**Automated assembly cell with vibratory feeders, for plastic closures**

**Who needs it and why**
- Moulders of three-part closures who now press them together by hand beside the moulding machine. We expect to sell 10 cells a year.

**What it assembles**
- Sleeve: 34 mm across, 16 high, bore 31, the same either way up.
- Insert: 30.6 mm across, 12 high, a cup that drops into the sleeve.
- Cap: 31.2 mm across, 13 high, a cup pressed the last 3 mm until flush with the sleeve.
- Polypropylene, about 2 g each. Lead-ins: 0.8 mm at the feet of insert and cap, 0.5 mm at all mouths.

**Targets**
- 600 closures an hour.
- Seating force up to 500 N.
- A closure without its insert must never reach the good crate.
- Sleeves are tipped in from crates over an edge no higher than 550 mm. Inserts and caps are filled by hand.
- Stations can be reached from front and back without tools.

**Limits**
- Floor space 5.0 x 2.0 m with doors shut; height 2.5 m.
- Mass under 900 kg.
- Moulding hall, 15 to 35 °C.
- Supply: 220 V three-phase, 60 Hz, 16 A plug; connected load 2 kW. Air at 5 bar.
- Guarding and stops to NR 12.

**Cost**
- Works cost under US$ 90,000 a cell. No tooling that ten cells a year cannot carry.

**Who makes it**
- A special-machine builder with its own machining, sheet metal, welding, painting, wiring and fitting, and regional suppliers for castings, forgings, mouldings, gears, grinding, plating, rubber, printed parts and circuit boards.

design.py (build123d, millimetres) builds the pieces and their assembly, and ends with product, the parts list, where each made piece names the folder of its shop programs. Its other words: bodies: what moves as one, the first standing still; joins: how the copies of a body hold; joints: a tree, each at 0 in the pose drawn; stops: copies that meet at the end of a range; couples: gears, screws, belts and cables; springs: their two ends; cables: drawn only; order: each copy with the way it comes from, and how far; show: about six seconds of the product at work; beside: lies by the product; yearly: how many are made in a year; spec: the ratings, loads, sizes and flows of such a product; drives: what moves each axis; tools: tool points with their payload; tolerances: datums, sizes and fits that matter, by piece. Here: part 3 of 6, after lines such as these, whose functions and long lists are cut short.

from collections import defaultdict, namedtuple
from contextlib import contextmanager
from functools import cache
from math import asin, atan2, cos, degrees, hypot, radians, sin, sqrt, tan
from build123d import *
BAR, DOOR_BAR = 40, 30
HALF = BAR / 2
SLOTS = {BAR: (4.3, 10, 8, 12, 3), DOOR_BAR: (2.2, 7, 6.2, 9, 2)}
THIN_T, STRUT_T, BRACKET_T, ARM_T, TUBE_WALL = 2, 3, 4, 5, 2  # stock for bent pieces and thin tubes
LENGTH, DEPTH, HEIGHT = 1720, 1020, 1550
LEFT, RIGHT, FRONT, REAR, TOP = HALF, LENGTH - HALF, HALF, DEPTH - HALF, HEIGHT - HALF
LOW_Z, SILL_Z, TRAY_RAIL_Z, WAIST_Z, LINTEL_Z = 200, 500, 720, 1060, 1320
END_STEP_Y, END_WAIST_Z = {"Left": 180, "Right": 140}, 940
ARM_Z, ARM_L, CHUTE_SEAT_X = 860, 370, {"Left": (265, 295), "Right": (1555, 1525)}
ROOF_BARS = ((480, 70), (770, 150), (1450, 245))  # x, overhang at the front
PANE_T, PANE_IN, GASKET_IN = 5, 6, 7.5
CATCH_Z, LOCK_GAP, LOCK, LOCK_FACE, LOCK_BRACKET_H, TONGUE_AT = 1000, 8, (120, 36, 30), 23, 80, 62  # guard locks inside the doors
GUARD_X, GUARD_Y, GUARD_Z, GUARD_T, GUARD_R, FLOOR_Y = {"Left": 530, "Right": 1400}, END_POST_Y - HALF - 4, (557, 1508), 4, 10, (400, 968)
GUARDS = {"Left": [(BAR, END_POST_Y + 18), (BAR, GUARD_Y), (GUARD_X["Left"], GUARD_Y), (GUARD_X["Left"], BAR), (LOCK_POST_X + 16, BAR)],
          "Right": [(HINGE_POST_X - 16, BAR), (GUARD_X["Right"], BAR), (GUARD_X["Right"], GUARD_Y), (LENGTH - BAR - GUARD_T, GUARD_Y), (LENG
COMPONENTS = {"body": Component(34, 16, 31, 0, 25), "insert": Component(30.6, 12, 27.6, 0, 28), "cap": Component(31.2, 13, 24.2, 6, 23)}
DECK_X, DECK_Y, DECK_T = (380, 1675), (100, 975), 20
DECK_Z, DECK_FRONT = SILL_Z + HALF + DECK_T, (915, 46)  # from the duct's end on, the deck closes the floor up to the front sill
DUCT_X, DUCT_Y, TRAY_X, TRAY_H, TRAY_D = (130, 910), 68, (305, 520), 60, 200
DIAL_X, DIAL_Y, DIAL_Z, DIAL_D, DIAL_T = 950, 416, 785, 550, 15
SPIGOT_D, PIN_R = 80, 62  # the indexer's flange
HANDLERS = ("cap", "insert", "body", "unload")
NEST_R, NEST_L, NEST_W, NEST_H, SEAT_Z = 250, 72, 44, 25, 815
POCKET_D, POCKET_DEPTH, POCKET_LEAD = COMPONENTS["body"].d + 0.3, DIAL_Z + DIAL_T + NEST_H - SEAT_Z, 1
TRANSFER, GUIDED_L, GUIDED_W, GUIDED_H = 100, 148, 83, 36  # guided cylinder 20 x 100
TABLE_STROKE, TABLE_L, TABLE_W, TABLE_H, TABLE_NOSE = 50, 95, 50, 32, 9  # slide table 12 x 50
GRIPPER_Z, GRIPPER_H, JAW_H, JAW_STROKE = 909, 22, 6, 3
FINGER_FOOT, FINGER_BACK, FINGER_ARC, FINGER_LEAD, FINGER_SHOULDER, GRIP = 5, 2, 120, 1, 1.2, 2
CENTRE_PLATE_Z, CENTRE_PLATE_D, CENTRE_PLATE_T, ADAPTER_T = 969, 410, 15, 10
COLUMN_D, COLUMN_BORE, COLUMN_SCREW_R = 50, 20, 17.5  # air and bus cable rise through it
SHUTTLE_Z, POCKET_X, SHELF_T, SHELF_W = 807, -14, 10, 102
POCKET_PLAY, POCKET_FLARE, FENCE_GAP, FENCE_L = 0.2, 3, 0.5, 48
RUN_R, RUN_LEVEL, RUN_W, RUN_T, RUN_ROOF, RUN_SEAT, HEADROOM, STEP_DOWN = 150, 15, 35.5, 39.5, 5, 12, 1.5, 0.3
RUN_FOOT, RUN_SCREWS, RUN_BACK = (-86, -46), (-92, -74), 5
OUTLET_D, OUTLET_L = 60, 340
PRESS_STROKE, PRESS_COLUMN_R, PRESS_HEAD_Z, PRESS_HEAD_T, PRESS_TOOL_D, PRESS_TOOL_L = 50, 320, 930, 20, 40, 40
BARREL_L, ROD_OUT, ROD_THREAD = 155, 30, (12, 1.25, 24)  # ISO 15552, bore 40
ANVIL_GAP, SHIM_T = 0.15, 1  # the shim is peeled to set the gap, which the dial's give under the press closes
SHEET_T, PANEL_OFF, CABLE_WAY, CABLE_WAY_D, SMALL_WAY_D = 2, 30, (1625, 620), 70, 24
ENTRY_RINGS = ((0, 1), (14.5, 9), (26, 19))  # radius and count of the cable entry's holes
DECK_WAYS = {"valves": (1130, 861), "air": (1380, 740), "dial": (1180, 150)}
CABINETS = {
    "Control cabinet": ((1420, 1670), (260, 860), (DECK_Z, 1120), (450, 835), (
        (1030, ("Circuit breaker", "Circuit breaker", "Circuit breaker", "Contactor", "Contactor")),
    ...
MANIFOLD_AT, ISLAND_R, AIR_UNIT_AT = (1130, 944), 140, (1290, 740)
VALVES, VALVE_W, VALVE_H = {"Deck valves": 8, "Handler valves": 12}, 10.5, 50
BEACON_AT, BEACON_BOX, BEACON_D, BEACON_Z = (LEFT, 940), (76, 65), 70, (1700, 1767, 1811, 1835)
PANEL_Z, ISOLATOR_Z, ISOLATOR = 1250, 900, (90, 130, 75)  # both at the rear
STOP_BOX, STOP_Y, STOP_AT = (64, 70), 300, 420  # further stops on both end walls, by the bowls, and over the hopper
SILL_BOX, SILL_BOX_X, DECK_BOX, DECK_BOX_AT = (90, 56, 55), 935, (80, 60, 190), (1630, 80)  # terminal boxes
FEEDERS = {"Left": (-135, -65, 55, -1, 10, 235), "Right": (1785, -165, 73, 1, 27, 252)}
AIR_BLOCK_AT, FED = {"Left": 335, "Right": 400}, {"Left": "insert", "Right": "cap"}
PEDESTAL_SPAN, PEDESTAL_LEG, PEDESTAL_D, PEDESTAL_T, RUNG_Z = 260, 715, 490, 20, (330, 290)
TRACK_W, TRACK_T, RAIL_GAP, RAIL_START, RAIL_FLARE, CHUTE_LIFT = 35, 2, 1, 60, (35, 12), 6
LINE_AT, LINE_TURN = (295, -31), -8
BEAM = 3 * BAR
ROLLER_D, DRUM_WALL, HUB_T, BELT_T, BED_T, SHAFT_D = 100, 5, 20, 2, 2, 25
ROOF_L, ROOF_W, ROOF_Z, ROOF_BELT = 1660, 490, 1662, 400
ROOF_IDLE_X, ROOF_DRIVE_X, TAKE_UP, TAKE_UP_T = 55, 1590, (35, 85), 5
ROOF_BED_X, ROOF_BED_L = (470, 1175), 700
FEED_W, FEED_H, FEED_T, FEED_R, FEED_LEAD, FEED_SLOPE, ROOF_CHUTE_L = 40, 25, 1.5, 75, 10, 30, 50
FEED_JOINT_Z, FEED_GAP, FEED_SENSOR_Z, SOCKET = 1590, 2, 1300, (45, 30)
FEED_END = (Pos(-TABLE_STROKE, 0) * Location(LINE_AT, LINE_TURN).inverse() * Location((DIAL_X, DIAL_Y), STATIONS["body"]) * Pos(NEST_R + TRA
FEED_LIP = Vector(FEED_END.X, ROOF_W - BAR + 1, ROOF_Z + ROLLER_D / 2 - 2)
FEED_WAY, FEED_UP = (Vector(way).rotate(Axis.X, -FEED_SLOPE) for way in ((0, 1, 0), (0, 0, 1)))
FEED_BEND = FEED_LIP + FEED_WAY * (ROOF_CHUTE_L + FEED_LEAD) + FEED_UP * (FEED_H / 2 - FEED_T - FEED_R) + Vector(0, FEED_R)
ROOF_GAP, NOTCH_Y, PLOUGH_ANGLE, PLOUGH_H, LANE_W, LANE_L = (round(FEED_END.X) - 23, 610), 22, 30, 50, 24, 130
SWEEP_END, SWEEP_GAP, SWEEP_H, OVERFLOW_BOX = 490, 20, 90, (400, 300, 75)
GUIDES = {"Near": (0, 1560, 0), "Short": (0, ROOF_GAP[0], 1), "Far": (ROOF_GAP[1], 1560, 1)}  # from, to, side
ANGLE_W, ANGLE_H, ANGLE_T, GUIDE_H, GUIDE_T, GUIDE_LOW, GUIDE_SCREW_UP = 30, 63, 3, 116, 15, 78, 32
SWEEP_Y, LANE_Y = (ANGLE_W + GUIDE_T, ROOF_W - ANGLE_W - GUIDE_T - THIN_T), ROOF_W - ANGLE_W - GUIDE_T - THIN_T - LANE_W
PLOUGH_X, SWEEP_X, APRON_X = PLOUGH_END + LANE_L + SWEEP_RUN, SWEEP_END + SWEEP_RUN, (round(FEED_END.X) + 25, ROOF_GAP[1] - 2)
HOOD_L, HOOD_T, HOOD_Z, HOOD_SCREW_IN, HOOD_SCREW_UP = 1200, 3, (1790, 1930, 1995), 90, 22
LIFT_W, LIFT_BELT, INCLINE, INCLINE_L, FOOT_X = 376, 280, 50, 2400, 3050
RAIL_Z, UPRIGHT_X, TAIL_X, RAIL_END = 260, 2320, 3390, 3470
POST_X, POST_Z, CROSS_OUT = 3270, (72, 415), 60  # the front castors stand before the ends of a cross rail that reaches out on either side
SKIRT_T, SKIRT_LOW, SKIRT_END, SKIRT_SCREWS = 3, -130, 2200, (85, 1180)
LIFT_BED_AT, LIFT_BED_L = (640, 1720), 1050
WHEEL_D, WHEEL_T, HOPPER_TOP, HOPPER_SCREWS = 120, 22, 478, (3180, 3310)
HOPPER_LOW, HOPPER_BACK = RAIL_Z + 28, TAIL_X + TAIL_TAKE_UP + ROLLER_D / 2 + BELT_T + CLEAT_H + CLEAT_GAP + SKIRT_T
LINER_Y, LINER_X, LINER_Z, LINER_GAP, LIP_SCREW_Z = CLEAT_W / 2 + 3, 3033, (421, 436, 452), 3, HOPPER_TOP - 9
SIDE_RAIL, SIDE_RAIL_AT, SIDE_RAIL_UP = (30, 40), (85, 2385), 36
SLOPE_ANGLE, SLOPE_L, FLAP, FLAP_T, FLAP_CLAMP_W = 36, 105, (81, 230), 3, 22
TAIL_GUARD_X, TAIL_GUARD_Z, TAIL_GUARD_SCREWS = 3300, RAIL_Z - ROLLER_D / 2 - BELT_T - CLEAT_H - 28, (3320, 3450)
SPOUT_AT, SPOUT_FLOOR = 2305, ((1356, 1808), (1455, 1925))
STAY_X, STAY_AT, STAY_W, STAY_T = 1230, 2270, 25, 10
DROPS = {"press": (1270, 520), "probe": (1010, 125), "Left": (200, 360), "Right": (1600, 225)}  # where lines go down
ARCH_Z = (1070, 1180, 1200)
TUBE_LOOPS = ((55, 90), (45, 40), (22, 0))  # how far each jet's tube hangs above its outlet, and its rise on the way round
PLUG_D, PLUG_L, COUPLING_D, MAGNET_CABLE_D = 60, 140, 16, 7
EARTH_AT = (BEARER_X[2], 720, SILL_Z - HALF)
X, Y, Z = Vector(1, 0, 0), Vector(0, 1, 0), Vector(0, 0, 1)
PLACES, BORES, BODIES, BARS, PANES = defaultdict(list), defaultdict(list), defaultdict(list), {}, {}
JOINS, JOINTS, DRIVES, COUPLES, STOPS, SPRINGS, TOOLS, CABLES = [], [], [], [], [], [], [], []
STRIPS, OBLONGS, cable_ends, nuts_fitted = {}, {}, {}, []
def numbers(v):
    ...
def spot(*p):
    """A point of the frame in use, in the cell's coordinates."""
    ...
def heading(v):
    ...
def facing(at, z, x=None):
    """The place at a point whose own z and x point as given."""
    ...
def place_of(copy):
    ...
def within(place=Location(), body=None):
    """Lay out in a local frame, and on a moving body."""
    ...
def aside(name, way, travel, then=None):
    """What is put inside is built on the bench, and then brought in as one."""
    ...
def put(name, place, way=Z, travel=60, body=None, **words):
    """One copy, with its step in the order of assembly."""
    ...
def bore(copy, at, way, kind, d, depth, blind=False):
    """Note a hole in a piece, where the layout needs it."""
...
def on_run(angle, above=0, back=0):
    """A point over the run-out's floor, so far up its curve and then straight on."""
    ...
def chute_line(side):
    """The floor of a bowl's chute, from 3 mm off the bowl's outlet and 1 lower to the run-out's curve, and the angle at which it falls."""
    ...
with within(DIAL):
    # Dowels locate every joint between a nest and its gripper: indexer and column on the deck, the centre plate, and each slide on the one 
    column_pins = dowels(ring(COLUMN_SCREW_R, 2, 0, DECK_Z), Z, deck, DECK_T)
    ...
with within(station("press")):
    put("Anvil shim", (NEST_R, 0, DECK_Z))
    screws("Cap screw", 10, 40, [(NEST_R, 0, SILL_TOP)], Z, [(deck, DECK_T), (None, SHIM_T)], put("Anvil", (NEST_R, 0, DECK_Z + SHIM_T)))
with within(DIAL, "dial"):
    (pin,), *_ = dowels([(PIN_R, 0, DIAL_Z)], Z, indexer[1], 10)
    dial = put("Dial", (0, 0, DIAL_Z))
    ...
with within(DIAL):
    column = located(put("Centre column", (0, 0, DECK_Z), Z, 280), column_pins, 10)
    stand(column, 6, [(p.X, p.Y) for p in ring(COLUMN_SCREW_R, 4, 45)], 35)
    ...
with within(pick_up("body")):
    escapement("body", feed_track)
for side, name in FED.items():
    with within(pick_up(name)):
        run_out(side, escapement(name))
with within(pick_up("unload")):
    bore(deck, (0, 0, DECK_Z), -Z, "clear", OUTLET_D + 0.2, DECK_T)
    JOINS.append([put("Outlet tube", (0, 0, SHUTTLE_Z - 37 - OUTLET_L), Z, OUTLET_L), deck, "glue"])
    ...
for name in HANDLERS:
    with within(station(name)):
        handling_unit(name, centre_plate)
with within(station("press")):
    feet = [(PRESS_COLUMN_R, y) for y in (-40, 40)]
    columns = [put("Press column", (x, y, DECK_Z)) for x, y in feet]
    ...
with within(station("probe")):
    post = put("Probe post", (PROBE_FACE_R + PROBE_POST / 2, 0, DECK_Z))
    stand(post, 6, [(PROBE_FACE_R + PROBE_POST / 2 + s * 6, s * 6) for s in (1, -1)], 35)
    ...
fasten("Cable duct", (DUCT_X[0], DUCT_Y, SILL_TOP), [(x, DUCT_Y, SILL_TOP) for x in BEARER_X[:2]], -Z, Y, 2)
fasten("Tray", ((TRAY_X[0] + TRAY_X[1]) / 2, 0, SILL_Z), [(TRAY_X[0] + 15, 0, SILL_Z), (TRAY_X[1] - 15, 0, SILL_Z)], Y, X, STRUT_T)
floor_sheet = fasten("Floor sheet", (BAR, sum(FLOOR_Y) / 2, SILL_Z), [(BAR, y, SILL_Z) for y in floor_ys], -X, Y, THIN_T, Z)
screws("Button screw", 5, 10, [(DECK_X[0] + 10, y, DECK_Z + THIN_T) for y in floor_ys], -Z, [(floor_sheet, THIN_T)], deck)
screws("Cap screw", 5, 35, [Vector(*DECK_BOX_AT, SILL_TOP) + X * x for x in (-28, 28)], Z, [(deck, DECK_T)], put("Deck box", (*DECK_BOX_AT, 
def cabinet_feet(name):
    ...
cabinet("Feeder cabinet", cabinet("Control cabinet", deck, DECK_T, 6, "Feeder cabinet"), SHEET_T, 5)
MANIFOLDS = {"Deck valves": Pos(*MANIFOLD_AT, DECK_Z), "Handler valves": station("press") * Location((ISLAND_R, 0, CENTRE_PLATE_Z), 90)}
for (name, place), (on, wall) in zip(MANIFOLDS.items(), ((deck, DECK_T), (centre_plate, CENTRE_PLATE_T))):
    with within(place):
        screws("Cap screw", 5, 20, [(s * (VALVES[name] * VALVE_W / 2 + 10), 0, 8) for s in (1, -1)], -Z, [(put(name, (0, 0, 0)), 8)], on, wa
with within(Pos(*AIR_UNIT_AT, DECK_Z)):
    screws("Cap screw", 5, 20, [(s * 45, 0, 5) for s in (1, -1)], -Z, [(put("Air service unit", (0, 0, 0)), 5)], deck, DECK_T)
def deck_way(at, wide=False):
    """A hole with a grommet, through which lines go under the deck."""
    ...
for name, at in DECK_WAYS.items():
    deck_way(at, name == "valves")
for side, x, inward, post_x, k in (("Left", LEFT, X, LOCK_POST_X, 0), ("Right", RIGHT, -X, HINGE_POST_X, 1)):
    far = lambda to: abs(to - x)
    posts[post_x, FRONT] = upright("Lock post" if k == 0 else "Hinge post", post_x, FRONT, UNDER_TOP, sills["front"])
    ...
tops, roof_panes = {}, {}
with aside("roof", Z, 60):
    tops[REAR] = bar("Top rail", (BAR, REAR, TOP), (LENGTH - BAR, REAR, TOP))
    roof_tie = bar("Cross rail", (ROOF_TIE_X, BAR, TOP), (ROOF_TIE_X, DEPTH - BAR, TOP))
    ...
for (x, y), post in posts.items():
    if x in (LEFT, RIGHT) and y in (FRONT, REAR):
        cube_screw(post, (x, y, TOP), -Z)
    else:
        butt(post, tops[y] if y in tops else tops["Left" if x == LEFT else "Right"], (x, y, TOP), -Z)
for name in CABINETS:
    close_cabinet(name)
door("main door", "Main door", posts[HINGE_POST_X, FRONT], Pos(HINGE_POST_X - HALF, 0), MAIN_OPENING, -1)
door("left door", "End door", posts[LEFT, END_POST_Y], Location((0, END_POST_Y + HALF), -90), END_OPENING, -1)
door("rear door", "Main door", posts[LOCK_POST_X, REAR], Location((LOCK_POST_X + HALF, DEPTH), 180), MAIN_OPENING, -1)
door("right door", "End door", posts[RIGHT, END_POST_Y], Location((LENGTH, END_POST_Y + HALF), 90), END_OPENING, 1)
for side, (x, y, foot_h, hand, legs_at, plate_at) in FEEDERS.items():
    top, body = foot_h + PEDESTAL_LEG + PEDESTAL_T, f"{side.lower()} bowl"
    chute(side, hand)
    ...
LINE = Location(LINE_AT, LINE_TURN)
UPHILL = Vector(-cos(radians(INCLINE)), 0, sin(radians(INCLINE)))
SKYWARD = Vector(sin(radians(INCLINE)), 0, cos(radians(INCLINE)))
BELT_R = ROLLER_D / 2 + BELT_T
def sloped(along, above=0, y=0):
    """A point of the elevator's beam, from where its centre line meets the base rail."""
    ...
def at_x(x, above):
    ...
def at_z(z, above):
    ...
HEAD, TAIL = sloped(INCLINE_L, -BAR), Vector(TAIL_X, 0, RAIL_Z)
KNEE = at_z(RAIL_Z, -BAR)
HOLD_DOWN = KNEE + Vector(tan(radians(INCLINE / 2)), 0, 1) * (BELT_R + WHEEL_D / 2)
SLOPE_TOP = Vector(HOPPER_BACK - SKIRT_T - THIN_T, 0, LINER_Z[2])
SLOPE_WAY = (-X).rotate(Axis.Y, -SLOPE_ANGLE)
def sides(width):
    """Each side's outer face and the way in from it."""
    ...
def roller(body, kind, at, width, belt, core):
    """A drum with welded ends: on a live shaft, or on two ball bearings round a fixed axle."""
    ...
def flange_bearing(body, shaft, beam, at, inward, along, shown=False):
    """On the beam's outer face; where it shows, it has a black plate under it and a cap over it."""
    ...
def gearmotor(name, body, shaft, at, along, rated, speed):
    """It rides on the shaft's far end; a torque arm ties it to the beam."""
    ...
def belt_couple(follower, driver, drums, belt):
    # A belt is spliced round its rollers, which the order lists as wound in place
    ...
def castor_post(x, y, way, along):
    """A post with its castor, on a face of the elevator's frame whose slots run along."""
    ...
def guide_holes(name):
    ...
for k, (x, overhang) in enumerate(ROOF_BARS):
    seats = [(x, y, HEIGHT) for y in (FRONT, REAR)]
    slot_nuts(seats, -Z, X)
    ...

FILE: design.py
with within(LINE):
    beam_top = ROOF_Z + BEAM / 2
    with aside("roof conveyor", Z, 80):
        drive_at, idle_at = Vector(ROOF_DRIVE_X, 0, ROOF_Z), Vector(ROOF_IDLE_X, 0, ROOF_Z)
        beams = [bar("Roof near beam", (0, HALF, ROOF_Z), (ROOF_L, HALF, ROOF_Z), cells=3, flat=Y)]
        drive_drum, shaft = roller("roof belt", "Roof", drive_at, ROOF_W, ROOF_BELT, "Roof shaft")
        idle_drum, idle_axle = roller("roof idler", "Roof", idle_at, ROOF_W, ROOF_BELT, "Roof axle")
        beams.append(bar("Roof far beam", (0, ROOF_W - HALF, ROOF_Z), (ROOF_L, ROOF_W - HALF, ROOF_Z), Y, 190, cells=3, flat=Y))
        for x in ROOF_BED_X:
            seats = [[Vector(x + s * ROOF_BED_L * 0.4, y, ROOF_Z) + inward * BAR for s in (1, -1)] for y, inward in sides(ROOF_W)]
            for points, (_, inward) in zip(seats, sides(ROOF_W)):
                slot_nuts(points, -inward, X)
            bed = put("Roof bed", facing((x, ROOF_W / 2, ROOF_Z), Z, Y), Z, 90)
            for points, (_, inward) in zip(seats, sides(ROOF_W)):
                slot_screws(points, -inward, [(bed, BED_T)])
        for beam, (y, inward) in zip(beams, sides(ROOF_W)):
            flange_bearing("roof belt", shaft, beam, drive_at + Y * y, inward, X, y == 0)
            cap = fasten("Take-up cap", facing((0, y, ROOF_Z), -inward, X), [(62, y, ROOF_Z + s * BAR) for s in (1, -1)], inward, X, TAKE_UP_T)
            at = Vector(-TAKE_UP_T, y, ROOF_Z) + inward * HALF
            screws("Hex bolt", 8, 80, [at], X, [(cap, TAKE_UP_T), (beam, TAKE_UP[0] + 2), (None, ROOF_IDLE_X - 10 - TAKE_UP[0] - 2)], idle_axle, 20)
        gearmotor("Roof gearmotor", "roof belt", shaft, drive_at + Y * ROOF_W, X, 20, 127)
        belt_couple("roof idler", "roof belt", (idle_drum, drive_drum), put("Roof belt", facing((0, ROOF_W / 2, 0), Z, X), in_place="wound"))
        guides = {}
        for name, (start, end, far) in GUIDES.items():
            y, inward = sides(ROOF_W)[far]
            holes = guide_holes(name)
            place = facing(((start + end) / 2, y, beam_top), Z, inward.cross(Z))
            angle = fasten(f"{name} guide angle", place, [Vector(x, y, beam_top) + inward * HALF for x in holes], -Z, X, ANGLE_T)
            guides[name] = put(f"{name} guide", place)
            screws("Button screw", 6, 16, [Vector(x, y, beam_top + GUIDE_SCREW_UP) + inward * (ANGLE_W - ANGLE_T) for x in holes], inward, [(angle, ANGLE_T)], guides[name], GUIDE_T, lock=False)
        plough = put("Plough", (0, 0, ROOF_Z + BELT_R + 2), Z, 130)
        screws("Button screw", 6, 16, [(PLOUGH_X + x, ANGLE_W + GUIDE_T + THIN_T, beam_top + 18) for x in (30, 65)], -Y, [(plough, THIN_T)], guides["Near"], GUIDE_T, lock=False)
        screws("Button screw", 6, 16, [(ROOF_GAP[0] - 24, ROOF_W - ANGLE_W - GUIDE_T - THIN_T, beam_top + 18)], Y, [(plough, THIN_T)], guides["Short"], GUIDE_T, lock=False)
        wiper = put("Roof wiper", (0, 0, ROOF_Z + BELT_R + SWEEP_GAP), Z, 130)
        screws("Button screw", 6, 16, [(SWEEP_X + x, SWEEP_Y[0] + THIN_T, beam_top + 50) for x in (30, 65)], -Y, [(wiper, THIN_T)], guides["Near"], GUIDE_T, lock=False)
        screws("Button screw", 6, 16, [(ROOF_GAP[0] - x, SWEEP_Y[1], beam_top + 78) for x in (20, 55)], Y, [(wiper, THIN_T)], guides["Short"], GUIDE_T, lock=False)
        hood = put("Hood", facing((HOOD_L / 2, ROOF_W / 2, HOOD_Z[0]), Z, Y), Z, 70)
        for name, x in (("Near", HOOD_SCREW_IN), ("Near", HOOD_L - HOOD_SCREW_IN), ("Short", HOOD_SCREW_IN), ("Far", HOOD_L - HOOD_SCREW_IN)):
            y, inward = sides(ROOF_W)[GUIDES[name][2]]
            screws("Button screw", 5, 16, [Vector(x, y, HOOD_Z[0] + HOOD_SCREW_UP) + inward * (ANGLE_W - HOOD_T)], inward, [(hood, HOOD_T)], guides[name], GUIDE_T, lock=False)
    for k, far in ((1, 0), (2, 0), (0, 1), (2, 1)):
        y, inward = sides(ROOF_W)[far]
        x = (ROOF_BARS[k][0] - LINE_AT[0] + (y - inward.Y * 22) * sin(radians(LINE_TURN))) / cos(radians(LINE_TURN))
        on_beam, on_bar = Vector(x, y, ROOF_Z - BAR), Vector(x, y, HEIGHT + BAR) - inward * 22
        slot_nuts([on_beam], inward, X)
        slot_nuts([on_bar], -Z, ring(1, 1, 90 - LINE_TURN)[0])
        bracket = put("Conveyor bracket", facing((x, y, HEIGHT + BAR), Z, -inward), -inward)
        slot_screws([on_beam], inward, [(bracket, BRACKET_T)])
        slot_screws([on_bar], -Z, [(bracket, BRACKET_T)])
    # The sleeves tip off the belt into a short chute, whose elbow slips over the top of the feed track
    upright_at = Vector(FEED_BEND.X, FEED_BEND.Y, FEED_JOINT_Z)
    bore(roof_panes["Left"], upright_at + Z * (TOP + PANE_T / 2 - FEED_JOINT_Z), -Z, "clear", 54, PANE_T)
    seats = [Vector(FEED_END.X - x, ROOF_W, ROOF_Z - BAR) for x in (42, 64)]
    slot_nuts(seats, -Y, X)
    with aside("roof chute", Z, 25, Y * 120):
        elbow = put("Feed elbow", facing(upright_at, -Y, Z))
        bracket = put("Roof chute bracket", facing((FEED_END.X - FEED_W / 2, ROOF_W, ROOF_Z - BAR), Y, -X), -X, 20)
        JOINS.extend([copy, elbow, "weld"] for copy in (bracket, put("Feed socket", Pos(upright_at + Vector(0.5, 0.5)), -Z, 40), put("Roof chute", facing(FEED_LIP, FEED_UP, FEED_WAY), -FEED_WAY, 20)))
    slot_screws(seats, -Y, [(bracket, STRUT_T)])
    apron = fasten("Overflow apron", (0, 0, 0), [(x, ROOF_W, ROOF_Z) for x in (APRON_X[0] + 60, APRON_X[1] - 60)], -Y, X, THIN_T)
    box_at = (APRON_X[0] + OVERFLOW_BOX[0] / 2, ROOF_W + 6 + OVERFLOW_BOX[1] / 2, HEIGHT + BAR + THIN_T)
    JOINS.append([put("Overflow box", box_at, Z, 100), apron, "rests"])

with within(LINE):
    with aside("elevator", X, 500):
        rollers, rails, beams, uprights, skirts = [], [], [], [], []
        cross = bar("Elevator cross rail", (UPRIGHT_X - BAR - HALF, -CROSS_OUT, RAIL_Z), (UPRIGHT_X - BAR - HALF, LIFT_W + CROSS_OUT, RAIL_Z), cells=3, flat=X)
        for y, inward in sides(LIFT_W):
            end = y - inward.Y * CROSS_OUT
            end_cap(cross, (UPRIGHT_X - BAR - HALF, end, RAIL_Z), -inward, "Long end cap", X)
            castor_post(UPRIGHT_X - 2 * BAR, end + inward.Y * HALF, X, Y)
        for y, inward in sides(LIFT_W):
            side, mid = "near" if y == 0 else "far", y + inward.Y * HALF
            if y:  # the rollers go into the near side before the far side closes on them
                for body, at, core in (("elevator", HEAD, "Head shaft"), ("elevator knee", KNEE, "Knee axle"), ("elevator tail", TAIL, "Tail shaft")):
                    rollers.append(roller(body, "Elevator", at, LIFT_W, LIFT_BELT, core))
            with aside(f"elevator {side} side", -inward, 200):
                rail = bar("Elevator rail", (UPRIGHT_X + BAR, mid, RAIL_Z), (RAIL_END, mid, RAIL_Z), cells=3, flat=inward)
                uprights.append(bar("Elevator upright", (UPRIGHT_X, mid, RAIL_Z - BEAM / 2), at_x(UPRIGHT_X, -BEAM / 2) + Y * mid, -X, cells=2, flat=Y, mitres=(0, INCLINE)))
                beams.append(bar("Elevator beam", sloped(0, 0, mid), sloped(INCLINE_L + 70, 0, mid), Z, cells=3, flat=-Y, mitres=(INCLINE - 90, 0)))
                face = Y * y + inward * BAR
                on_upright = [at_x(UPRIGHT_X + s * HALF, -115) + face for s in (1, -1)]
                on_rail = [at_z(RAIL_Z + BAR, above) + face for above in (-115, -72)]
                on_beam = [sloped(d, -BAR) + face for d in SKIRT_SCREWS]
                slot_nuts(on_upright, -inward, Z)
                slot_nuts(on_rail, -inward, X)
                slot_nuts(on_beam + [sloped(d + s * LIFT_BED_L * 0.4, -BAR) + face for d in LIFT_BED_AT for s in (1, -1)], -inward, UPHILL)
                skirts.append(put("Elevator skirt", facing(sloped(0) + face + inward * (SKIRT_T / 2), Y, UPHILL), inward))
                slot_screws(on_upright + on_rail + on_beam, -inward, [(skirts[-1], SKIRT_T)])
                castor_post(POST_X, y, inward, X)
            screws("Cap screw", 8, 130, [(UPRIGHT_X - 2 * BAR, mid, RAIL_Z + s * BAR) for s in (1, -1)], X, [(cross, BAR), (uprights[-1], 2 * BAR)], rail, sunk=SLOTS[BAR][3] + 0.5)
            rails.append(rail)
        (head_drum, head_shaft), (knee_drum, knee_axle), (tail_drum, tail_shaft) = rollers
        for d in LIFT_BED_AT:
            bed = put("Elevator bed", facing(sloped(d, -BAR, LIFT_W / 2), SKYWARD, Y), SKYWARD, 130)
            for skirt, (y, inward) in zip(skirts, sides(LIFT_W)):
                slot_screws([sloped(d + s * LIFT_BED_L * 0.4, -BAR, y) + inward * BAR for s in (1, -1)], -inward, [(bed, BED_T), (skirt, SKIRT_T)])
        seats = [[Vector(x, y, RAIL_Z - BAR) + inward * BAR for x in TAIL_GUARD_SCREWS] for y, inward in sides(LIFT_W)]
        for points, (_, inward) in zip(seats, sides(LIFT_W)):
            slot_nuts(points, -inward, X)
        guard = put("Tail guard", (0, LIFT_W / 2, 0), X, 200)
        for points, (_, inward) in zip(seats, sides(LIFT_W)):
            slot_screws(points, -inward, [(guard, SKIRT_T)])
        seats = [[Vector(x, y, RAIL_Z + BAR) + inward * BAR for x in HOPPER_SCREWS] for y, inward in sides(LIFT_W)]
        for points, (_, inward) in zip(seats, sides(LIFT_W)):
            slot_nuts(points, -inward, X)
        with aside("hopper", Z, 200):
            cheeks = put("Hopper", (0, LIFT_W / 2, 0)), put("Hopper cheek", facing((0, LIFT_W - BAR, 0), -Y, X), Y)
            JOINS.append([*cheeks, "weld"])
        for points, beam, rail, cheek, (y, inward) in zip(seats, beams, rails, cheeks, sides(LIFT_W)):
            slot_screws(points, -inward, [(cheek, SKIRT_T)])
            butt(knee_axle, rail, KNEE + Y * y + inward * HALF, inward)
            flange_bearing("elevator", head_shaft, beam, HEAD + Y * y, inward, UPHILL)
            flange_bearing("elevator tail", tail_shaft, None, TAIL + Y * y, inward, X, y == 0)
        belt = put("Elevator belt", facing((0, LIFT_W / 2, 0), Z, X), in_place="wound")
        belt_couple("elevator knee", "elevator", (knee_drum, head_drum), belt)
        belt_couple("elevator tail", "elevator", (tail_drum, head_drum), belt)
        for cheek, (y, inward) in zip(cheeks, sides(LIFT_W)):
            name, at = f"{'near' if y == 0 else 'far'} hold-down", HOLD_DOWN + Y * y + inward * (BAR + SKIRT_T)
            with aside(name, Vector(0.42, 0, 0.91), 100):
                pin = put("Wheel pin", facing(at, inward))
                wheel = put("Hold-down wheel", facing(at + inward * 0.2, inward), -inward, 30, body=name)
            screws("Button screw", 6, 16, [at - inward * SKIRT_T], inward, [(cheek, SKIRT_T)], pin)
            joint(name, "hinge", "frame", tuple(at), -Y)
            COUPLES.append({"follows": name, "drive": "elevator", "between": [wheel, head_drum], "belt": belt, "crossed": True})  # it rolls on the belt's outside
        for side, cheek, (y, inward) in zip(("Near", "Far"), cheeks, sides(LIFT_W)):
            face, middle = Y * y + inward * BAR, sum(SIDE_RAIL_AT) / 2
            place = facing(sloped(middle, SIDE_RAIL_UP) + face + inward * (SIDE_RAIL[0] / 2), inward.cross(SKYWARD), inward)
            seats = [sloped(middle + along, BAR) + face for along in (-1000, 0, 1000)]
            rail = fasten("Elevator side rail", place, seats, -inward, UPHILL, TUBE_WALL, UPHILL, travel=50)
            for seat in seats:
                bore(rail, seat + inward * SIDE_RAIL[0], -inward, "clear", 12, TUBE_WALL)
            liner = put(f"{side} hopper liner", (0, LIFT_W / 2, 0), Z, 170)
            screws("Button screw", 5, 8, [Vector(x, 0, LIP_SCREW_Z) + face + inward * (SKIRT_T + THIN_T) for x in (LINER_X + 50, HOPPER_BACK - 60)], -inward, [(liner, THIN_T)], cheek, SKIRT_T)
        with within(Pos(0, LIFT_W / 2)):
            with aside("hopper slope", Z, 170):
                slope = put("Hopper slope", (0, 0, 0))
                with within(facing(SLOPE_TOP, Y.cross(-SLOPE_WAY), SLOPE_WAY)):
                    flap, clamp = put("Hopper flap", (0, 0, THIN_T)), put("Flap clamp", (SLOPE_L - FLAP_CLAMP_W / 2, 0, THIN_T + FLAP_T))
                    screws("Button screw", 5, 8, [(SLOPE_L - FLAP_CLAMP_W / 2, y, 0) for y in (-90, 0, 90)], Z, [(slope, THIN_T), (flap, FLAP_T)], clamp, STRUT_T, lock=True)
            screws("Button screw", 5, 8, [(SLOPE_TOP.X, y, LIP_SCREW_Z) for y in (-80, 80)], X, [(slope, THIN_T)], cheeks[0], SKIRT_T)
        seats = [[sloped(SPOUT_AT, above, y) for above in (0, -BAR)] for y, _ in sides(LIFT_W)]
        for points, (_, inward) in zip(seats, sides(LIFT_W)):
            slot_nuts(points, inward, UPHILL)
        spout = put("Spout", (0, LIFT_W / 2, 0), -SKYWARD, 150)
        for points, (_, inward) in zip(seats, sides(LIFT_W)):
            slot_screws(points, inward, [(spout, THIN_T)])
        gearmotor("Elevator gearmotor", "elevator", head_shaft, HEAD + Y * LIFT_W, UPHILL, 40, 170)
    # The elevator's 127 kg lie 975 mm high, 233 behind its front castors and 200 inside the line of the far ones, so it stands alone to a tilt of 10 degrees;
    # the stay is still fitted as soon as it is rolled up
    STAY = Vector(STAY_X, 0, ROOF_Z - BAR), sloped(STAY_AT, BAR)
    slot_nuts(STAY[:1], Y, X)
    slot_nuts(STAY[1:], Y, UPHILL)
    near_side = heading(-Y)
slot_covers("Roof near beam-1", near_side, (TAKE_UP[1], ROOF_DRIVE_X - 70))
with within(LINE):
    slot_screws(STAY, Y, [(put("Stay", facing(STAY[0], -Y, STAY[1] - STAY[0]), -Y), STAY_T)])


# ================================================================ Layout: beacon, operator panel and slot covers
seats = [(BEACON_AT[0], BEACON_AT[1] + s * 28, HEIGHT) for s in (1, -1)]
beacon_box = fasten("Beacon box", (*BEACON_AT, HEIGHT), seats, -Z, Y, BEACON_BOX[1], kind="Cap screw", sunk=BEACON_BOX[1] - 9)
bore(beacon_box, (*BEACON_AT, HEIGHT + BEACON_BOX[1]), -Z, "tap", 20, 14)
unit(("Beacon stand", "Beacon lamp", "Beacon lid"), Pos(*BEACON_AT), ["frame"] * 3)
with within(facing((RIGHT, DEPTH, PANEL_Z), Y, -X)):
    fasten("Operator panel", (0, 0, 0), [(0, s * 103, 0) for s in (1, -1)], -Z, Y, 6)
    put("Stop button", (-170, 0, 65), Z, 80)
    cable_ends["stop button"] = spot(-170, 0, 0), heading(-Z)
with within(facing((RIGHT, DEPTH, ISOLATOR_Z), Y, -X)):
    fasten("Main switch", (0, 0, 0), [(0, s * (ISOLATOR[1] / 2 + 14), 0) for s in (1, -1)], -Z, Y, 6)
    glands = [place_of(put("Cable gland", facing((x, -ISOLATOR[1] / 2, 35), -Y), -Y, 20)).position + Z * 12 for x in (-28, 28)]
for name, place in (("left stop", facing((0, STOP_Y, END_WAIST_Z), -X, -Z)), ("right stop", facing((LENGTH, STOP_Y, END_WAIST_Z), X, -Z)),
                    ("hopper stop", LINE * facing(sloped(STOP_AT, BEAM / 2, LIFT_W - HALF), SKYWARD, Y))):
    with within(place):
        fasten("Stop box", (0, 0, 0), [(0, s * (STOP_BOX[0] / 2 + 12), 0) for s in (1, -1)], -Z, Y, 6)
        put("Stop button", (0, 0, STOP_BOX[1]), Z, 80)
        cable_ends[name] = [spot(x, 0, 20) for x in (11, STOP_BOX[0])]
under_sill = Vector(SILL_BOX_X, FRONT, SILL_Z - HALF)
fasten("Sill box", facing(under_sill + Y * 14, -Z), [under_sill + X * x for x in (-32, 32)], Z, X, SILL_BOX[2], kind="Cap screw", sunk=SILL_BOX[2] - 9)
for name, (module, cells, length, _) in list(BARS.items()):
    for k, place in enumerate(PLACES[name], 1):
        middle, along = (place * Pos(0, 0, length / 2)).position, place.z_axis.direction
        if name.startswith("Pedestal"):
            centre = min((Vector(*size[:2], middle.Z) for size in FEEDERS.values()), key=lambda p: (p - middle).length)
            faces = [way for way in (place.x_axis.direction, -place.x_axis.direction, place.y_axis.direction, -place.y_axis.direction) if way.dot(middle - centre) > PEDESTAL_SPAN / 4]
        elif name in ("Leg", "Prop") or name == "Cross rail" and middle.Z < SILL_Z - BAR:
            faces = [way for way in (-X, X, -Y if middle.Y < DEPTH / 2 else Y) if abs(way.dot(along)) < 0.01 and (name != "Leg" or way.dot(middle - Vector(LENGTH, DEPTH) / 2) > 0)]
        else:
            walls = ((-X, 0), (X, LENGTH), (-Y, 0), (Y, DEPTH))
            faces = [way for way, reach in walls if abs(way.dot(along)) < 0.01 and abs(way.dot(middle) + module / 2 - reach) < 0.01 and middle.Z < HEIGHT]
        for way in faces:
            slot_covers(f"{name}-{k}", way)


# ================================================================ Layout: cables and air tubes
BLUE, GREY, RUBBER, EARTH = "#2058c0 plastic", "#505054 plastic", "black rubber", "#9cb820 plastic"
UNDER_DECK = SILL_Z - HALF - 14


def cable(d, finish, *marks, loop=False):
    """A cable along straight runs, with round corners; a loop sweeps from the middle of one run to the next. A mark is a point of the frame, or (body, point)."""
    bodies, points = zip(*[(m[0], Vector(m[1])) if isinstance(m, tuple) and isinstance(m[0], str) else ("frame", Vector(m)) for m in marks])
    through, last = [], len(points) - 2
    for k, (a, b) in enumerate(zip(points, points[1:])):
        way, long = (b - a).normalized(), (b - a).length
        cut = min(long if loop else 6 * d, long if k in (0, last) else long / 2)
        start, end = 0 if k == 0 else cut, long if k == last else long - cut
        stops = [(bodies[k], start)] + [(bodies[k + 1], end)] * (end - start > 1)
        through += [[body, [round(c, 1) for c in a + way * s], numbers(way)] for body, s in (stops if k < last or len(stops) > 1 else [(bodies[-1], long)])]
    CABLES.append({"d": d, "finish": finish, "through": through})


def level(p, z):
    return Vector(tuple(p)[0], tuple(p)[1], z)


def to_cabinet(d, finish, marks, device, shift=0, drop=40):
    """A cable along the marks, then from under the deck up through its own hole in the cable entry, to a unit's lower terminals. The thick ones take the inner holes."""
    hole = free_holes.pop(0 if d > 5 else -1)
    lanes.append((hole, d))
    lane, end = Vector(*CABLE_WAY) + hole, cable_ends[device][0] + Y * shift
    cable(d, finish, *marks, level(lane, UNDER_DECK), level(lane, end.Z - drop), end - Z * drop, end)


def valve_port(name, valve, line):
    return (MANIFOLDS[name] * Pos((valve - (VALVES[name] - 1) / 2) * VALVE_W, (-20, -4, 18)[line], VALVE_H)).position


def valve_inlet(name, x):
    """A point in front of a socket in the side of a valve terminal, and the socket itself."""
    return [(MANIFOLDS[name] * Pos(x, y, 38)).position for y in {"Deck valves": (-85, -30), "Handler valves": (ISLAND_R, 30)}[name]]


def from_deck_valve(valve, line):
    """From a port of the deck's valves down through the hole in front of them."""
    port, hole = valve_port("Deck valves", valve, line), Vector(*DECK_WAYS["valves"]) + Vector((valve - 3.5) * 6, 8 - 8 * line)
    return [port, port + Z * (30 + 10 * line), level(hole, port.Z + 30 + 10 * line), level(hole, UNDER_DECK - 5 * line)]


def round_feeder(side, angle, radius, z):
    x, y, foot_h, *_ = FEEDERS[side]
    return Vector(x, y, foot_h) + ring(radius, 1, angle, z)[0]


lanes, LINES = [], ((4, BLUE), (4, BLUE), (3, GREY))  # an air axis has two tubes and one lead for its position sensors
free_holes = [at for radius, count in ENTRY_RINGS for at in ring(radius, count)]

# Mains cord and air hose lie side by side on the floor
floor_run = [(3990, -470), (3700, -560), (3270, -590), (2700, -660), (2200, -250), (1830, 150), (1740, 470)]
cable(11, RUBBER, *[(x, y, 6) for x, y in floor_run], (1760, 900, 6), level(glands[0], 6), glands[0])
to_cabinet(11, RUBBER, [glands[1], level(glands[1], UNDER_DECK - 30)], "Circuit breaker-1", -10, 52)
air_unit = Vector(*AIR_UNIT_AT, DECK_Z + 130)
hose_end = Vector(3970, -400, COUPLING_D / 2), Vector(floor_run[1]) + Vector(10, 10, 4)
coupling = put("Air coupling", facing(hose_end[0], level(hose_end[0] - hose_end[1], 0)))
cable(8, BLUE, hose_end[0], *[(x + 10, y + 10, 4) for x, y in floor_run[1:]], (*DECK_WAYS["air"], 4), level(DECK_WAYS["air"], air_unit.Z), air_unit + X * 35)
cable(8, BLUE, air_unit - X * 35, air_unit - X * 85, level(valve_inlet("Deck valves", 36)[0], air_unit.Z) + X * 15, valve_inlet("Deck valves", 36)[0] + X * 15, valve_inlet("Deck valves", 36)[1], loop=True)
plug = put("Mains plug", facing((*floor_run[0], PLUG_D / 2), Vector(*floor_run[0]) - Vector(*floor_run[1])))

# In the cabinets, each run of single wires is drawn as one cable
for a, a_side, b, b_side in (("Circuit breaker-1", 0, "Circuit breaker-2", 0), ("Circuit breaker-2", 1, "Contactor-1", 1), ("Contactor-1", 0, "Contactor-2", 0),
                             ("Contactor-2", 1, "Circuit breaker-3", 1), ("Safety relay-1", 1, "Contactor-1", 0),
                             ("Inverter-3", 1, "Inverter-2", 1), ("Inverter-2", 1, "Inverter-1", 1),
                             ("Safety relay-1", 1, "Contactor-2", 0), ("Power supply-1", 0, "Terminal strip-1", 1), ("Safety relay-1", 0, "Terminal strip-1", 1),
                             ("Terminal strip-1", 0, "PLC-1", 0), ("Inverter-1", 0, "PLC-1", 1), ("Inverter-2", 0, "PLC-1", 1), ("Inverter-3", 0, "PLC-1", 1),
                             ("Safety relay-1", 0, "Inverter-3", 0), ("Safety relay-1", 0, "Inverter-2", 0), ("Safety relay-1", 0, "Inverter-1", 0),
                             ("Feeder controller-1", 1, "Feeder controller-2", 1)):
    start, end = cable_ends[a][a_side] + Y * 5, cable_ends[b][b_side] - Y * 5
    cable(4, GREY, start, start + Z * (22 if a_side else -22), end + Z * (22 if b_side else -22), end)
for a, b in (("Circuit breaker-1", "Power supply-1"), ("Contactor-2", "Inverter-3")):  # round the front of the first row
    start, end = cable_ends[a][1] - Y * 5, cable_ends[b][1] + Y * 5
    cable(4, GREY, start, start + Z * 22, start + Vector(80, 0, 22), Vector(start.X + 80, end.Y, end.Z + 22), end + Z * 22, end)
board_in, contacts = cable_ends["Interface board-1"]
upper = Vector(*CABLE_WAY)
for start, end, d, shift in ((cable_ends["Circuit breaker-3"][0], cable_ends["Feeder controller-1"][0] - Y * 30, 6, -X * 8), (cable_ends["Terminal strip-1"][1] + Y * 30, board_in[0], 5, X * 8), (cable_ends["PLC-1"][1] + Y * 60, board_in[1], 5, Y * 8)):
    low = start.Z + (-34 if d == 6 else 26)
    cable(d, GREY, start, level(start, low), level(upper + shift, low), level(upper + shift, 1150), level(end, 1150), end)
for contact, controller in zip(contacts, ("Feeder controller-1", "Feeder controller-2")):
    end = cable_ends[controller][0]
    cable(3, GREY, contact, contact + Z * 17, level(end, contact.Z + 17), end)
for k, contact in enumerate(contacts[2:]):  # the moulding machine's contacts end on terminals
    lane, end = upper + Vector(-3, -8 - 4 * k), cable_ends["Terminal strip-1"][1] - Y * (30 + 8 * k)
    cable(3, GREY, contact, contact + Z * 17, contact + Vector(110, 0, 17), level(lane, 1170), level(lane, end.Z + 22), end + Z * 22, end)

low, high = cable_ends["Terminal strip-1"]
fan = cable_ends["Filter fan"]
cable(3, GREY, fan, fan - X * 30, level(fan - X * 30, high.Z + 22), high + Vector(0, 45, 22), high + Y * 45)

# Earth: from the cord to the terminal strip, and from there to each cabinet and its cover, the deck and the frame; motors and magnets have it in their cables
cord = cable_ends["Circuit breaker-1"][0] - Y * 22
cable(3, EARTH, cord, cord - Z * 14, cord + Vector(110, 0, -14), Vector(cord.X + 110, cord.Y, high.Z + 34), high + Vector(0, -52, 34), high - Y * 52)
for name, start, run in (("Control cabinet", low + Y * 52, []), ("Feeder cabinet", high + Y * 15, [upper + Vector(14, 14)])):
    screw = Vector(*cabinet_feet(name)[3], CABINETS[name][2][0] + SHEET_T + 3)
    z = high.Z + 30 if run else low.Z - 30
    cable(3, EARTH, start, level(start, z), *[level(at, h) for at in run for h in (z, screw.Z + 40)], level(screw, screw.Z + 40 if run else z), screw)
for name, start, run in (("Control cabinet", high + Y * 56, []), ("Feeder cabinet", high + Y * 22, [upper + Vector(20, 4)])):
    lug, z = cable_ends[f"{name} cover-1"], high.Z + 40
    slack = lug - Vector(35, 90, 0)
    cable(3, EARTH, start, level(start, z), *[level(at, h) for at in run for h in (z, lug.Z - 50)], slack, lug - X * 20, lug)
for side in FEEDERS:  # from the magnet's terminal to the base, on whose bare rim the covers' bare seats are screwed
    cable(3, EARTH, *cable_ends[f"{side} earth"])
fasten("Earth lug", facing(EARTH_AT, -Z, -Y), [EARTH_AT], Z, Y, 1)
lug = Vector(EARTH_AT) + Vector(0, -15, -1)
to_cabinet(3, EARTH, [lug, level(lug, UNDER_DECK)], "Terminal strip-1", 42)

# Motors
box, up = cable_ends["dial"]
for d, shift, device in ((8, -5, "Inverter-1"), (4, 6, "PLC-1")):  # motor, and cycle switch
    hole = Vector(*DECK_WAYS["dial"]) + X * shift
    to_cabinet(d, RUBBER, [box + X * shift, box + X * shift + up * 50, level(hole, box.Z + 50), level(hole, UNDER_DECK)], device, 20)
for k, (name, device) in enumerate((("roof belt", "Inverter-2"), ("elevator", "Inverter-3"))):
    (box, out), riser = cable_ends[name], Vector(LENGTH + 24, REAR + 10 * k)
    to_cabinet(8, RUBBER, [box, box + out * 70, level(box + out * 70, HEIGHT + 60 + 250 * k), (riser.X, 600, HEIGHT + 40 + 10 * k), level(riser, HEIGHT + 10 + 10 * k), level(riser, UNDER_DECK - 10)], device, 20)
for side, device, run in (("Left", "Feeder controller-1", [(-330, 130, 560), (20, 260, UNDER_DECK - 20)]), ("Right", "Feeder controller-2", [(1545, -140, 620), (1505, -25, UNDER_DECK - 10), (1505, 200, UNDER_DECK - 10)])):
    to_cabinet(MAGNET_CABLE_D, RUBBER, [*cable_ends[f"{side} magnet"], *run], device, 30)

# The doors' sensors lead down behind the sills; front switch and beacon along the top rails and down the right end, operator panel straight down there
top_z, down = HEIGHT - 4, Vector(LENGTH + 10, REAR + 8)
for k, (name, run) in enumerate((("main door", [(1000, 300)]), ("left door", [(300, 930), (1350, 930)]), ("rear door", []), ("right door", []))):
    marks = [*cable_ends[name], level(cable_ends[name][-1], UNDER_DECK)]
    if name == "main door":  # by way of the box under the sill
        inlet, outlet = (Vector(SILL_BOX_X + x, FRONT + 14 + SILL_BOX[1] / 2, UNDER_DECK - 10) for x in (-15, 15))
        cable(4, RUBBER, *marks, marks[-1] + Vector(60, 50), inlet + Y * 40, inlet)
        marks = [outlet, outlet + Y * 40]
    to_cabinet(4, RUBBER, [*marks, *[level(at, UNDER_DECK) for at in run]], "Terminal strip-1", -48 + 10 * k)
to_cabinet(5, RUBBER, [cable_ends["guard switch"], (LENGTH + 13, -13, TOP), level(down, TOP), level(down, UNDER_DECK)], "Safety relay-1")
to_cabinet(5, RUBBER, [(BEACON_AT[0] + BEACON_BOX[0] / 2, BEACON_AT[1], HEIGHT + 20), (150, BEACON_AT[1], HEIGHT + 4), (250, DEPTH + 4, HEIGHT + 4), (LENGTH + 20, DEPTH + 4, HEIGHT + 4),
                       level(down - Y * 16, top_z - 100), level(down - Y * 16, UNDER_DECK)], "PLC-1", 50)
to_cabinet(8, RUBBER, [(RIGHT + 70, DEPTH + 30, PANEL_Z - 85), (RIGHT + 70, DEPTH + 14, UNDER_DECK - 10)], "Terminal strip-1", 30)
at, back = cable_ends["stop button"]
to_cabinet(5, RUBBER, [at, at + back * 30, at + back * 30 - Z * 150, level(down - Y * 8, PANEL_Z - 300), level(down - Y * 8, UNDER_DECK)], "Safety relay-1", -6)
elevator_run = [(LINE * Pos(at)).position for at in (sloped(0, 0, LIFT_W + CROSS_OUT + 10), (UPRIGHT_X - 100, LIFT_W + CROSS_OUT + 10, RAIL_Z + BEAM / 2))]
for name, run, shift in (("left stop", [], -10), ("right stop", [], -3), ("hopper stop", elevator_run, 10)):
    marks = [*cable_ends[name], *run]
    to_cabinet(5, RUBBER, [*marks, level(marks[-1], UNDER_DECK - 10) - X * 300 * bool(run)], "Safety relay-1", shift)

# The valve terminals: one bus from the PLC, and air and bus up through the centre column
to_cabinet(6, GREY, [*valve_inlet("Deck valves", 12)[::-1], level(valve_inlet("Deck valves", 12)[0], UNDER_DECK)], "PLC-1", -50)
to_cabinet(4, GREY, [air_unit + Vector(35, 12, -12), level(DECK_WAYS["air"], air_unit.Z - 12) + Y * 7, level(DECK_WAYS["air"], UNDER_DECK) + Y * 7], "Safety relay-1", 6)
for d, finish, x, shift in ((8, BLUE, -4, 4), (6, GREY, -16, -4)):
    inlet, top = valve_inlet("Deck valves", x), valve_inlet("Handler valves", shift)
    cable(d, finish, *inlet[::-1], level(inlet[0], UNDER_DECK - 20), level(top[0], UNDER_DECK - 20), *top)

# Air axes on the deck: their lines drop through a hole behind each one
for valve, name in enumerate(("insert escapement", "body escapement", "reject gate", "probe", "cap escapement", "press")):
    ports = cable_ends[name]
    hole = Vector(*DROPS[name]) if name in DROPS else level(ports[2][1] + ports[2][2] * 40, 0)
    deck_way((hole.X, hole.Y))
    for line, ((_, at, out), (d, finish), shift) in enumerate(zip(ports, LINES, ring(5, 3))):
        start = from_deck_valve(valve, line)
        cable(d, finish, *start, *[start[-1] + Vector(-230, 10)] * (name == "body escapement"), level(hole + shift, start[-1].Z), level(hole + shift, at.Z + 30 * out.Z), *[at + out * 30] * (name in DROPS), at)
tip, up = cable_ends["probe tip"]
cable(3, GREY, *from_deck_valve(6, 2), level(DROPS["probe"], UNDER_DECK - 10), level(DROPS["probe"], tip.Z + 180), level(tip + X * 30, tip.Z + 230), ("probe", tip + up * 190), ("probe", tip))

# The handling units' lines arch over from the valves on the centre plate
for k, name in enumerate(HANDLERS):
    outward = station(name).x_axis.direction
    for j, axis_name in enumerate(("transfer", "lift", "gripper")):
        ports = cable_ends[f"{name} {axis_name}"]
        for line, ((body, at, out), (d, finish)) in enumerate(zip(ports, LINES)):
            start, z = valve_port("Handler valves", 3 * k + j, line), ARCH_Z[j] + 12 * k + 5 * line
            clear = at + out * 30 * (j == 2)
            marks = [level(clear, z)] if j == 0 else [level(clear, z) + outward * (TRANSFER / 2), (body, level(clear, at.Z + (60, 140)[j - 1]))]
            cable(d, finish, start, level(start, z), *marks, *[(body, clear)] * (j == 2), (body, at), loop=True)

# Feeders: air to the distributor, three loops to the jets, and the chutes' queue sensors
for valve, (side, size) in enumerate(FEEDERS.items(), 6):
    (outlets, (inlet, bus, *inputs), out), hand, body = cable_ends[f"{side} air"], size[3], f"{side.lower()} bowl"
    home = AIR_BLOCK_AT[side]
    feed = {"Left": [(1050, 690, UNDER_DECK), (150, 200, UNDER_DECK), (110, -30, UNDER_DECK), (100, -160, 690), (215, -215, 730)], "Right": [(1700, 330, UNDER_DECK), (1990, 200, UNDER_DECK), (2060, 80, 700)]}[side]
    cable(6, BLUE, *from_deck_valve(valve, 0), *feed, inlet + out * 100, inlet)
    marks = [bus, bus + out * 100, *[Vector(at) - Z * 8 for at in feed[:0:-1]]]
    if side == "Right":  # by way of the box on the deck
        box_in, box_out = (Vector(DECK_BOX_AT[0] + DECK_BOX[0] / 2, DECK_BOX_AT[1], DECK_Z + z) for z in (60, 30))
        cable(4, GREY, *marks[:3], box_in + X * 120, box_in)
        marks = [box_out, box_out + X * 75, level(box_out + X * 75, UNDER_DECK - 8), (LENGTH, 200, UNDER_DECK - 8)]
    to_cabinet(4, GREY, marks, "PLC-1", 80 + 8 * hand)
    sweeps = []
    for outlet, jet, (sag, bulge) in zip(outlets, cable_ends[f"{side} jets"], TUBE_LOOPS):
        away = degrees(atan2(jet.Y - size[1], jet.X - size[0])) % 360
        low, high = inlet.Z + 10 - size[2] + sag, jet.Z - size[2]
        sweeps.append([round_feeder(side, away + (home - 14 - away) * f, radius, z) for f, radius, z in ((0.2, 335, 0.5 * high + 0.5 * low), (0.45, 285, low + bulge), (0.75, 270, low - 10), (1, 255, low + 30))])
        cable(4, BLUE, (body, jet), (body, jet - Z * 50), *sweeps[-1], outlet + Z * 40, outlet, loop=True)
    for socket, lead, sweep in zip(inputs, cable_ends[f"{side} sorters"], sweeps[1:]):  # each sensor's lead is tied along its jet's tube
        cable(2.5, GREY, *[(body, at) for at in lead], *[at - Z * 4 for at in sweep[:-1]], socket + out * 45, socket, loop=True)
for side in FEEDERS:
    at, up = cable_ends[f"{side} chute"]
    hole = Vector(*DROPS[side])
    if side == "Right":
        deck_way(DROPS[side])
    to_cabinet(3, GREY, [at, at + up * 30, level(hole, at.Z + 30), level(hole, UNDER_DECK)], "PLC-1", -20 - 10 * (side == "Left"))
at, out = cable_ends["Feed track"]
hole = level(at + out * 30, 0)
deck_way((hole.X, hole.Y))
to_cabinet(3, GREY, [at, at + out * 30, level(hole, UNDER_DECK)], "PLC-1", 70)


# ================================================================ Made pieces: deck, dial and stations
def make_deck():
    first, _, *others = corners(*DECK_X, *DECK_Y)
    return plate("Deck", [first, (DECK_FRONT[0], DECK_Y[0]), DECK_FRONT, (DECK_X[1], DECK_FRONT[1]), *others], DECK_T, 10)


def make_floor_sheet():
    top = DECK_Z + THIN_T - SILL_Z
    return bent("Floor sheet", [(DECK_X[0] + 18 - BAR, top), (0, top), (0, -12)], THIN_T, FLOOR_Y[1] - FLOOR_Y[0])


def inner_guard(side):
    """Its window fits round the chute; the right one has another for the chute's arm, and steps over the control cabinet."""
    (start, _, fall), x = chute_line(side), GUARD_X[side]
    floor, w = start.Z - abs(x - start.X) * tan(radians(fall)), TRACK_W / 2 + 4 * TRACK_T
    top = floor + (COMPONENTS[FED[side]].h + RAIL_GAP + TRACK_T) / cos(radians(fall)) + CHUTE_LIFT
    windows = [corners(start.Y - w, start.Y + w, round(floor) - 7, round(top) + 4)]
    with BuildPart() as part:
        extrude(folded(GUARDS[side], GUARD_T, Plane.XY.offset(GUARD_Z[0]), [GUARD_R] * 3), GUARD_Z[1] - GUARD_Z[0], dir=Z)
        if side == "Right":
            (x0, _), _, (_, z1), *_ = CABINETS["Control cabinet"]
            block(x0 - 4, LENGTH, 0, DEPTH, 0, z1 + 4, Mode.SUBTRACT)
            windows.append(corners(END_STEP_Y[side] - HALF - 2, start.Y, ARM_Z - HALF - 2, ARM_Z + HALF + 2))
        for window in windows:
            extrude(outline(window, Plane.YZ.offset(x), 3), 2 * GUARD_T, both=True, mode=Mode.SUBTRACT)
        drilled(f"{side} inner guard")
    return part.part


def make_left_inner_guard():
    return inner_guard("Left")


def make_right_inner_guard():
    return inner_guard("Right")


def make_tray():
    with BuildPart() as part:
        extrude(folded([(TRAY_D, TRAY_H), (-STRUT_T, TRAY_H), (-STRUT_T, -15)], STRUT_T, Plane.YZ), (TRAY_X[1] - TRAY_X[0]) / 2, both=True)
        drilled("Tray")
    return part.part

def make_lock_bracket():
    return bent("Lock bracket", [(-12, 0), (LOCK_FACE, 0), (LOCK_FACE, LOCK_GAP + DOOR_BAR + 3)], STRUT_T, LOCK_BRACKET_H)


def make_dial():
    return disc("Dial", DIAL_D, DIAL_T, SPIGOT_D)


def make_nest():
    with BuildPart() as part:
        extrude(outline(corners(-NEST_W / 2, NEST_W / 2, -NEST_L / 2, NEST_L / 2), radius=4), NEST_H, dir=Z)
        rod(POCKET_D, (0, 0, NEST_H - POCKET_DEPTH), Z, NEST_H, Mode.SUBTRACT)
        chamfer(part.faces().sort_by(Axis.Z)[-1].inner_wires().edges(), POCKET_LEAD)
        drilled("Nest")
    return part.part


def make_anvil():
    return round_piece("Anvil", pin_outline(40, DIAL_Z - ANVIL_GAP - DECK_Z - SHIM_T, 1))


def make_centre_column():
    return round_piece("Centre column", [(max(r, COLUMN_BORE / 2), z) for r, z in pin_outline(COLUMN_D, CENTRE_PLATE_Z - CENTRE_PLATE_T - DECK_Z, 1)])


def make_centre_plate():
    return disc("Centre plate", CENTRE_PLATE_D, CENTRE_PLATE_T)


def make_lift_adapter():
    return plate("Lift adapter", corners(-41, 41, -40, 41), ADAPTER_T, 5)


def finger_section(radius, z):
    """A third of a circle that lies about the gripper's axis when the jaws have opened to grip."""
    w = round(radius * sin(radians(FINGER_ARC / 2)), 1)
    with BuildSketch(Plane.XY.offset(z)) as sketch:
        with Locations((0, -GRIP)):
            Circle(radius)
        Polygon(*corners(-w, w, FINGER_BACK, radius), align=None, mode=Mode.INTERSECT)
        fillet(sketch.vertices(), 1.2)
    return sketch.sketch


def finger_shank(part):
    """From the finger's foot to its shoulder, which comes down to half a millimetre over the part."""
    return GRIPPER_Z - JAW_H - FINGER_FOOT - TABLE_STROKE - pocket_z(part) - COMPONENTS[part].h - 0.5


def finger_for(part):
    """Half of a split mandrel with the bore's own radius: the pair centres the part and keeps it round, and the shoulder pushes it home square."""
    size, half = COMPONENTS[part], [(16, FINGER_BACK), (16, 12), (7.5, 24)]
    with BuildPart() as finger:
        extrude(outline(half + [(-x, y) for x, y in half[::-1]], radius=2), FINGER_FOOT, dir=-Z)
        extrude(finger_section(size.bore / 2 + FINGER_SHOULDER, -FINGER_FOOT), finger_shank(part), dir=-Z)
        extrude(finger_section(size.bore / 2, -FINGER_FOOT), size.finger, dir=-Z)
        chamfer(finger.faces().sort_by(Axis.Z)[0].edges(), FINGER_LEAD)
        drilled(f"{part.title()} finger")
    return finger.part


def make_body_finger():
    return finger_for("body")


def make_insert_finger():
    return finger_for("insert")


def make_cap_finger():
    return finger_for("cap")


def make_slide_shelf():
    return plate("Slide shelf", corners(-TABLE_L, 0, -SHELF_W, TABLE_W / 2), SHELF_T, 5)


def shuttle_pocket(part, z=0):
    """A half round that fits the part, with a flared mouth toward the track."""
    r, mouth = COMPONENTS[part].d / 2 + POCKET_PLAY, -flank(part)
    half = [(r + POCKET_FLARE, mouth - 20), (r + POCKET_FLARE, mouth), (r, -4), (r, 0)]
    with BuildSketch(Plane((POCKET_X, 0, z))) as sketch:
        with BuildLine():
            Polyline(*[(-x, y) for x, y in half[::-1]], *half)
            ThreePointArc((r, 0), (0, r), (-r, 0))
        make_face()
    return sketch.sketch


def shuttle_outline(part):
    return outline(corners(-TABLE_L + 3, TABLE_NOSE, -flank(part), TABLE_W / 2), radius=2)


def shuttle_for(part):
    with BuildPart() as shuttle:
        extrude(shuttle_outline(part), shuttle_h(part), dir=Z)
        extrude(shuttle_pocket(part, pocket_z(part) - SHUTTLE_Z), shuttle_h(part), dir=Z, mode=Mode.SUBTRACT)
        drilled(f"{part.title()} shuttle")
    return shuttle.part


def make_body_shuttle():
    return shuttle_for("body")


def make_insert_shuttle():
    return shuttle_for("insert")


def make_cap_shuttle():
    return shuttle_for("cap")


def run_outline(side):
    """From the side: foot, seat for the chute, and a roof that reaches over the pocket, with a relief under it for the shuttle's edge."""
    size, fall, floor = COMPONENTS[FED[side]], chute_line(side)[2], track_end(FED[side]).position.Z
    high, foot, chin = size.h + HEADROOM, SHUTTLE_Z - TABLE_H - floor, SHUTTLE_Z + 2 - floor
    top, relief = high + RUN_ROOF, 5.5
    with BuildSketch() as sketch:
        with BuildLine():
            Polyline(on_run(fall, top), on_run(fall, top, RUN_SEAT), on_run(fall, -10, RUN_SEAT), (RUN_FOOT[0], foot), (RUN_FOOT[1], foot),
                     (RUN_FOOT[1], foot + 14), (-14, chin), (0, chin), (0, high - 2 * relief), (-1, high - 2 * relief))
            ThreePointArc((-1, high - 2 * relief), (-1 - relief, high - relief), (-1, high))
            Polyline((-1, high), (size.d, high), (size.d, top), on_run(0, top))
            ThreePointArc(*[on_run(f * fall, top) for f in (0, 0.5, 1)])
        make_face()
        for corner in ((RUN_FOOT[1], foot + 14), (-14, chin)):
            fillet(sketch.vertices().sort_by_distance(corner)[0], 8)
    return sketch.sketch


def run_slot(side):
    """The parts' way, run on past both ends."""
    size, fall = COMPONENTS[FED[side]], chute_line(side)[2]
    high = size.h + HEADROOM
    with BuildSketch() as sketch:
        with BuildLine():
            Polyline(on_run(0), (RUN_SEAT, 0), (RUN_SEAT, high), on_run(0, high))
            Polyline(on_run(fall), on_run(fall, 0, RUN_SEAT), on_run(fall, high, RUN_SEAT), on_run(fall, high))
            for above in (0, high):
                ThreePointArc(*[on_run(f * fall, above) for f in (0, 0.5, 1)])
        make_face()
    return sketch.sketch


def run_seat(side):
    """The room for the chute's end, which lies on a ledge and against a cheek. It runs on a little into the slot, so that the cutter's radius is clear of the floor's end."""
    fall, ledge = chute_line(side)[2], STEP_DOWN - TRACK_T
    return outline([tuple(on_run(fall, above, back))[:2] for back, above in corners(-RUN_BACK, 3 * RUN_SEAT, ledge, 3 * RUN_SEAT)][::-1], radius=5.2)


def run_out_of(side):
    with BuildPart() as part:
        extrude(run_outline(side), RUN_T, dir=-Z)
        extrude(run_slot(side), RUN_W, dir=-Z, mode=Mode.SUBTRACT)
        extrude(run_seat(side), (RUN_W + TRACK_W) / 2 + TRACK_T, dir=-Z, mode=Mode.SUBTRACT)
        drilled(f"{FED[side].title()} run-out")
    return part.part


def make_insert_run_out():
    return run_out_of("Left")


def make_cap_run_out():
    return run_out_of("Right")


def fence_of(side):
    """Its bend is the lead-in for a part that stands proud of the pocket."""
    size, fall, low = COMPONENTS[FED[side]], chute_line(side)[2], -6
    top = size.h + HEADROOM + RUN_ROOF - 1
    cheek = [(-10, low), (-10, size.h), *[tuple(on_run(f * fall, above))[:2] for f, above in ((0.4, top), (1, top), (1, -15), (0.25, -15))]]
    with BuildPart() as part:
        extrude(folded([(-10, 0), (0, 0), (0, FENCE_L)], THIN_T, Plane.XZ.offset(-low)), size.h - low, dir=Y)
        extrude(outline(cheek), THIN_T, dir=Z)
        drilled(f"{FED[side].title()} fence")
    return part.part


def make_insert_fence():
    return fence_of("Left")


def make_cap_fence():
    return fence_of("Right")


def make_body_fence():
    return bent("Body fence", [(-24, 0), (0, 0), (0, FENCE_L)], THIN_T, COMPONENTS["body"].h - 1)


def make_reject_ramp():
    return bent("Reject ramp", [(-TABLE_L + 3, 0), (14, 0), (75, -28)], THIN_T, TABLE_W)


def make_outlet_tube():
    return round_piece("Outlet tube", tube_outline(OUTLET_D, TUBE_WALL, OUTLET_L))


def make_press_column():
    return round_piece("Press column", pin_outline(30, PRESS_HEAD_Z - DECK_Z, 1))


def make_press_head():
    reach = PRESS_COLUMN_R - NEST_R
    with BuildPart() as part:
        extrude(outline([(-32, -32), (reach - 20, -60), (reach + 20, -60), (reach + 20, 60), (reach - 20, 60), (-32, 32)], radius=10), PRESS_HEAD_T, dir=Z)
        Hole(18)
        drilled("Press head")
    return part.part


def make_press_tool():
    d, pitch, long = ROD_THREAD
    with BuildPart() as part:
        turned(pin_outline(PRESS_TOOL_D, PRESS_TOOL_L, 1))
        rod(d, (0, 0, PRESS_TOOL_L), -Z, long + 1, Mode.SUBTRACT)
        rod(round(d - pitch, 1), (0, 0, PRESS_TOOL_L), -Z, long + 1 + 2 * pitch, Mode.SUBTRACT)
        drilled("Press tool")
    return part.part
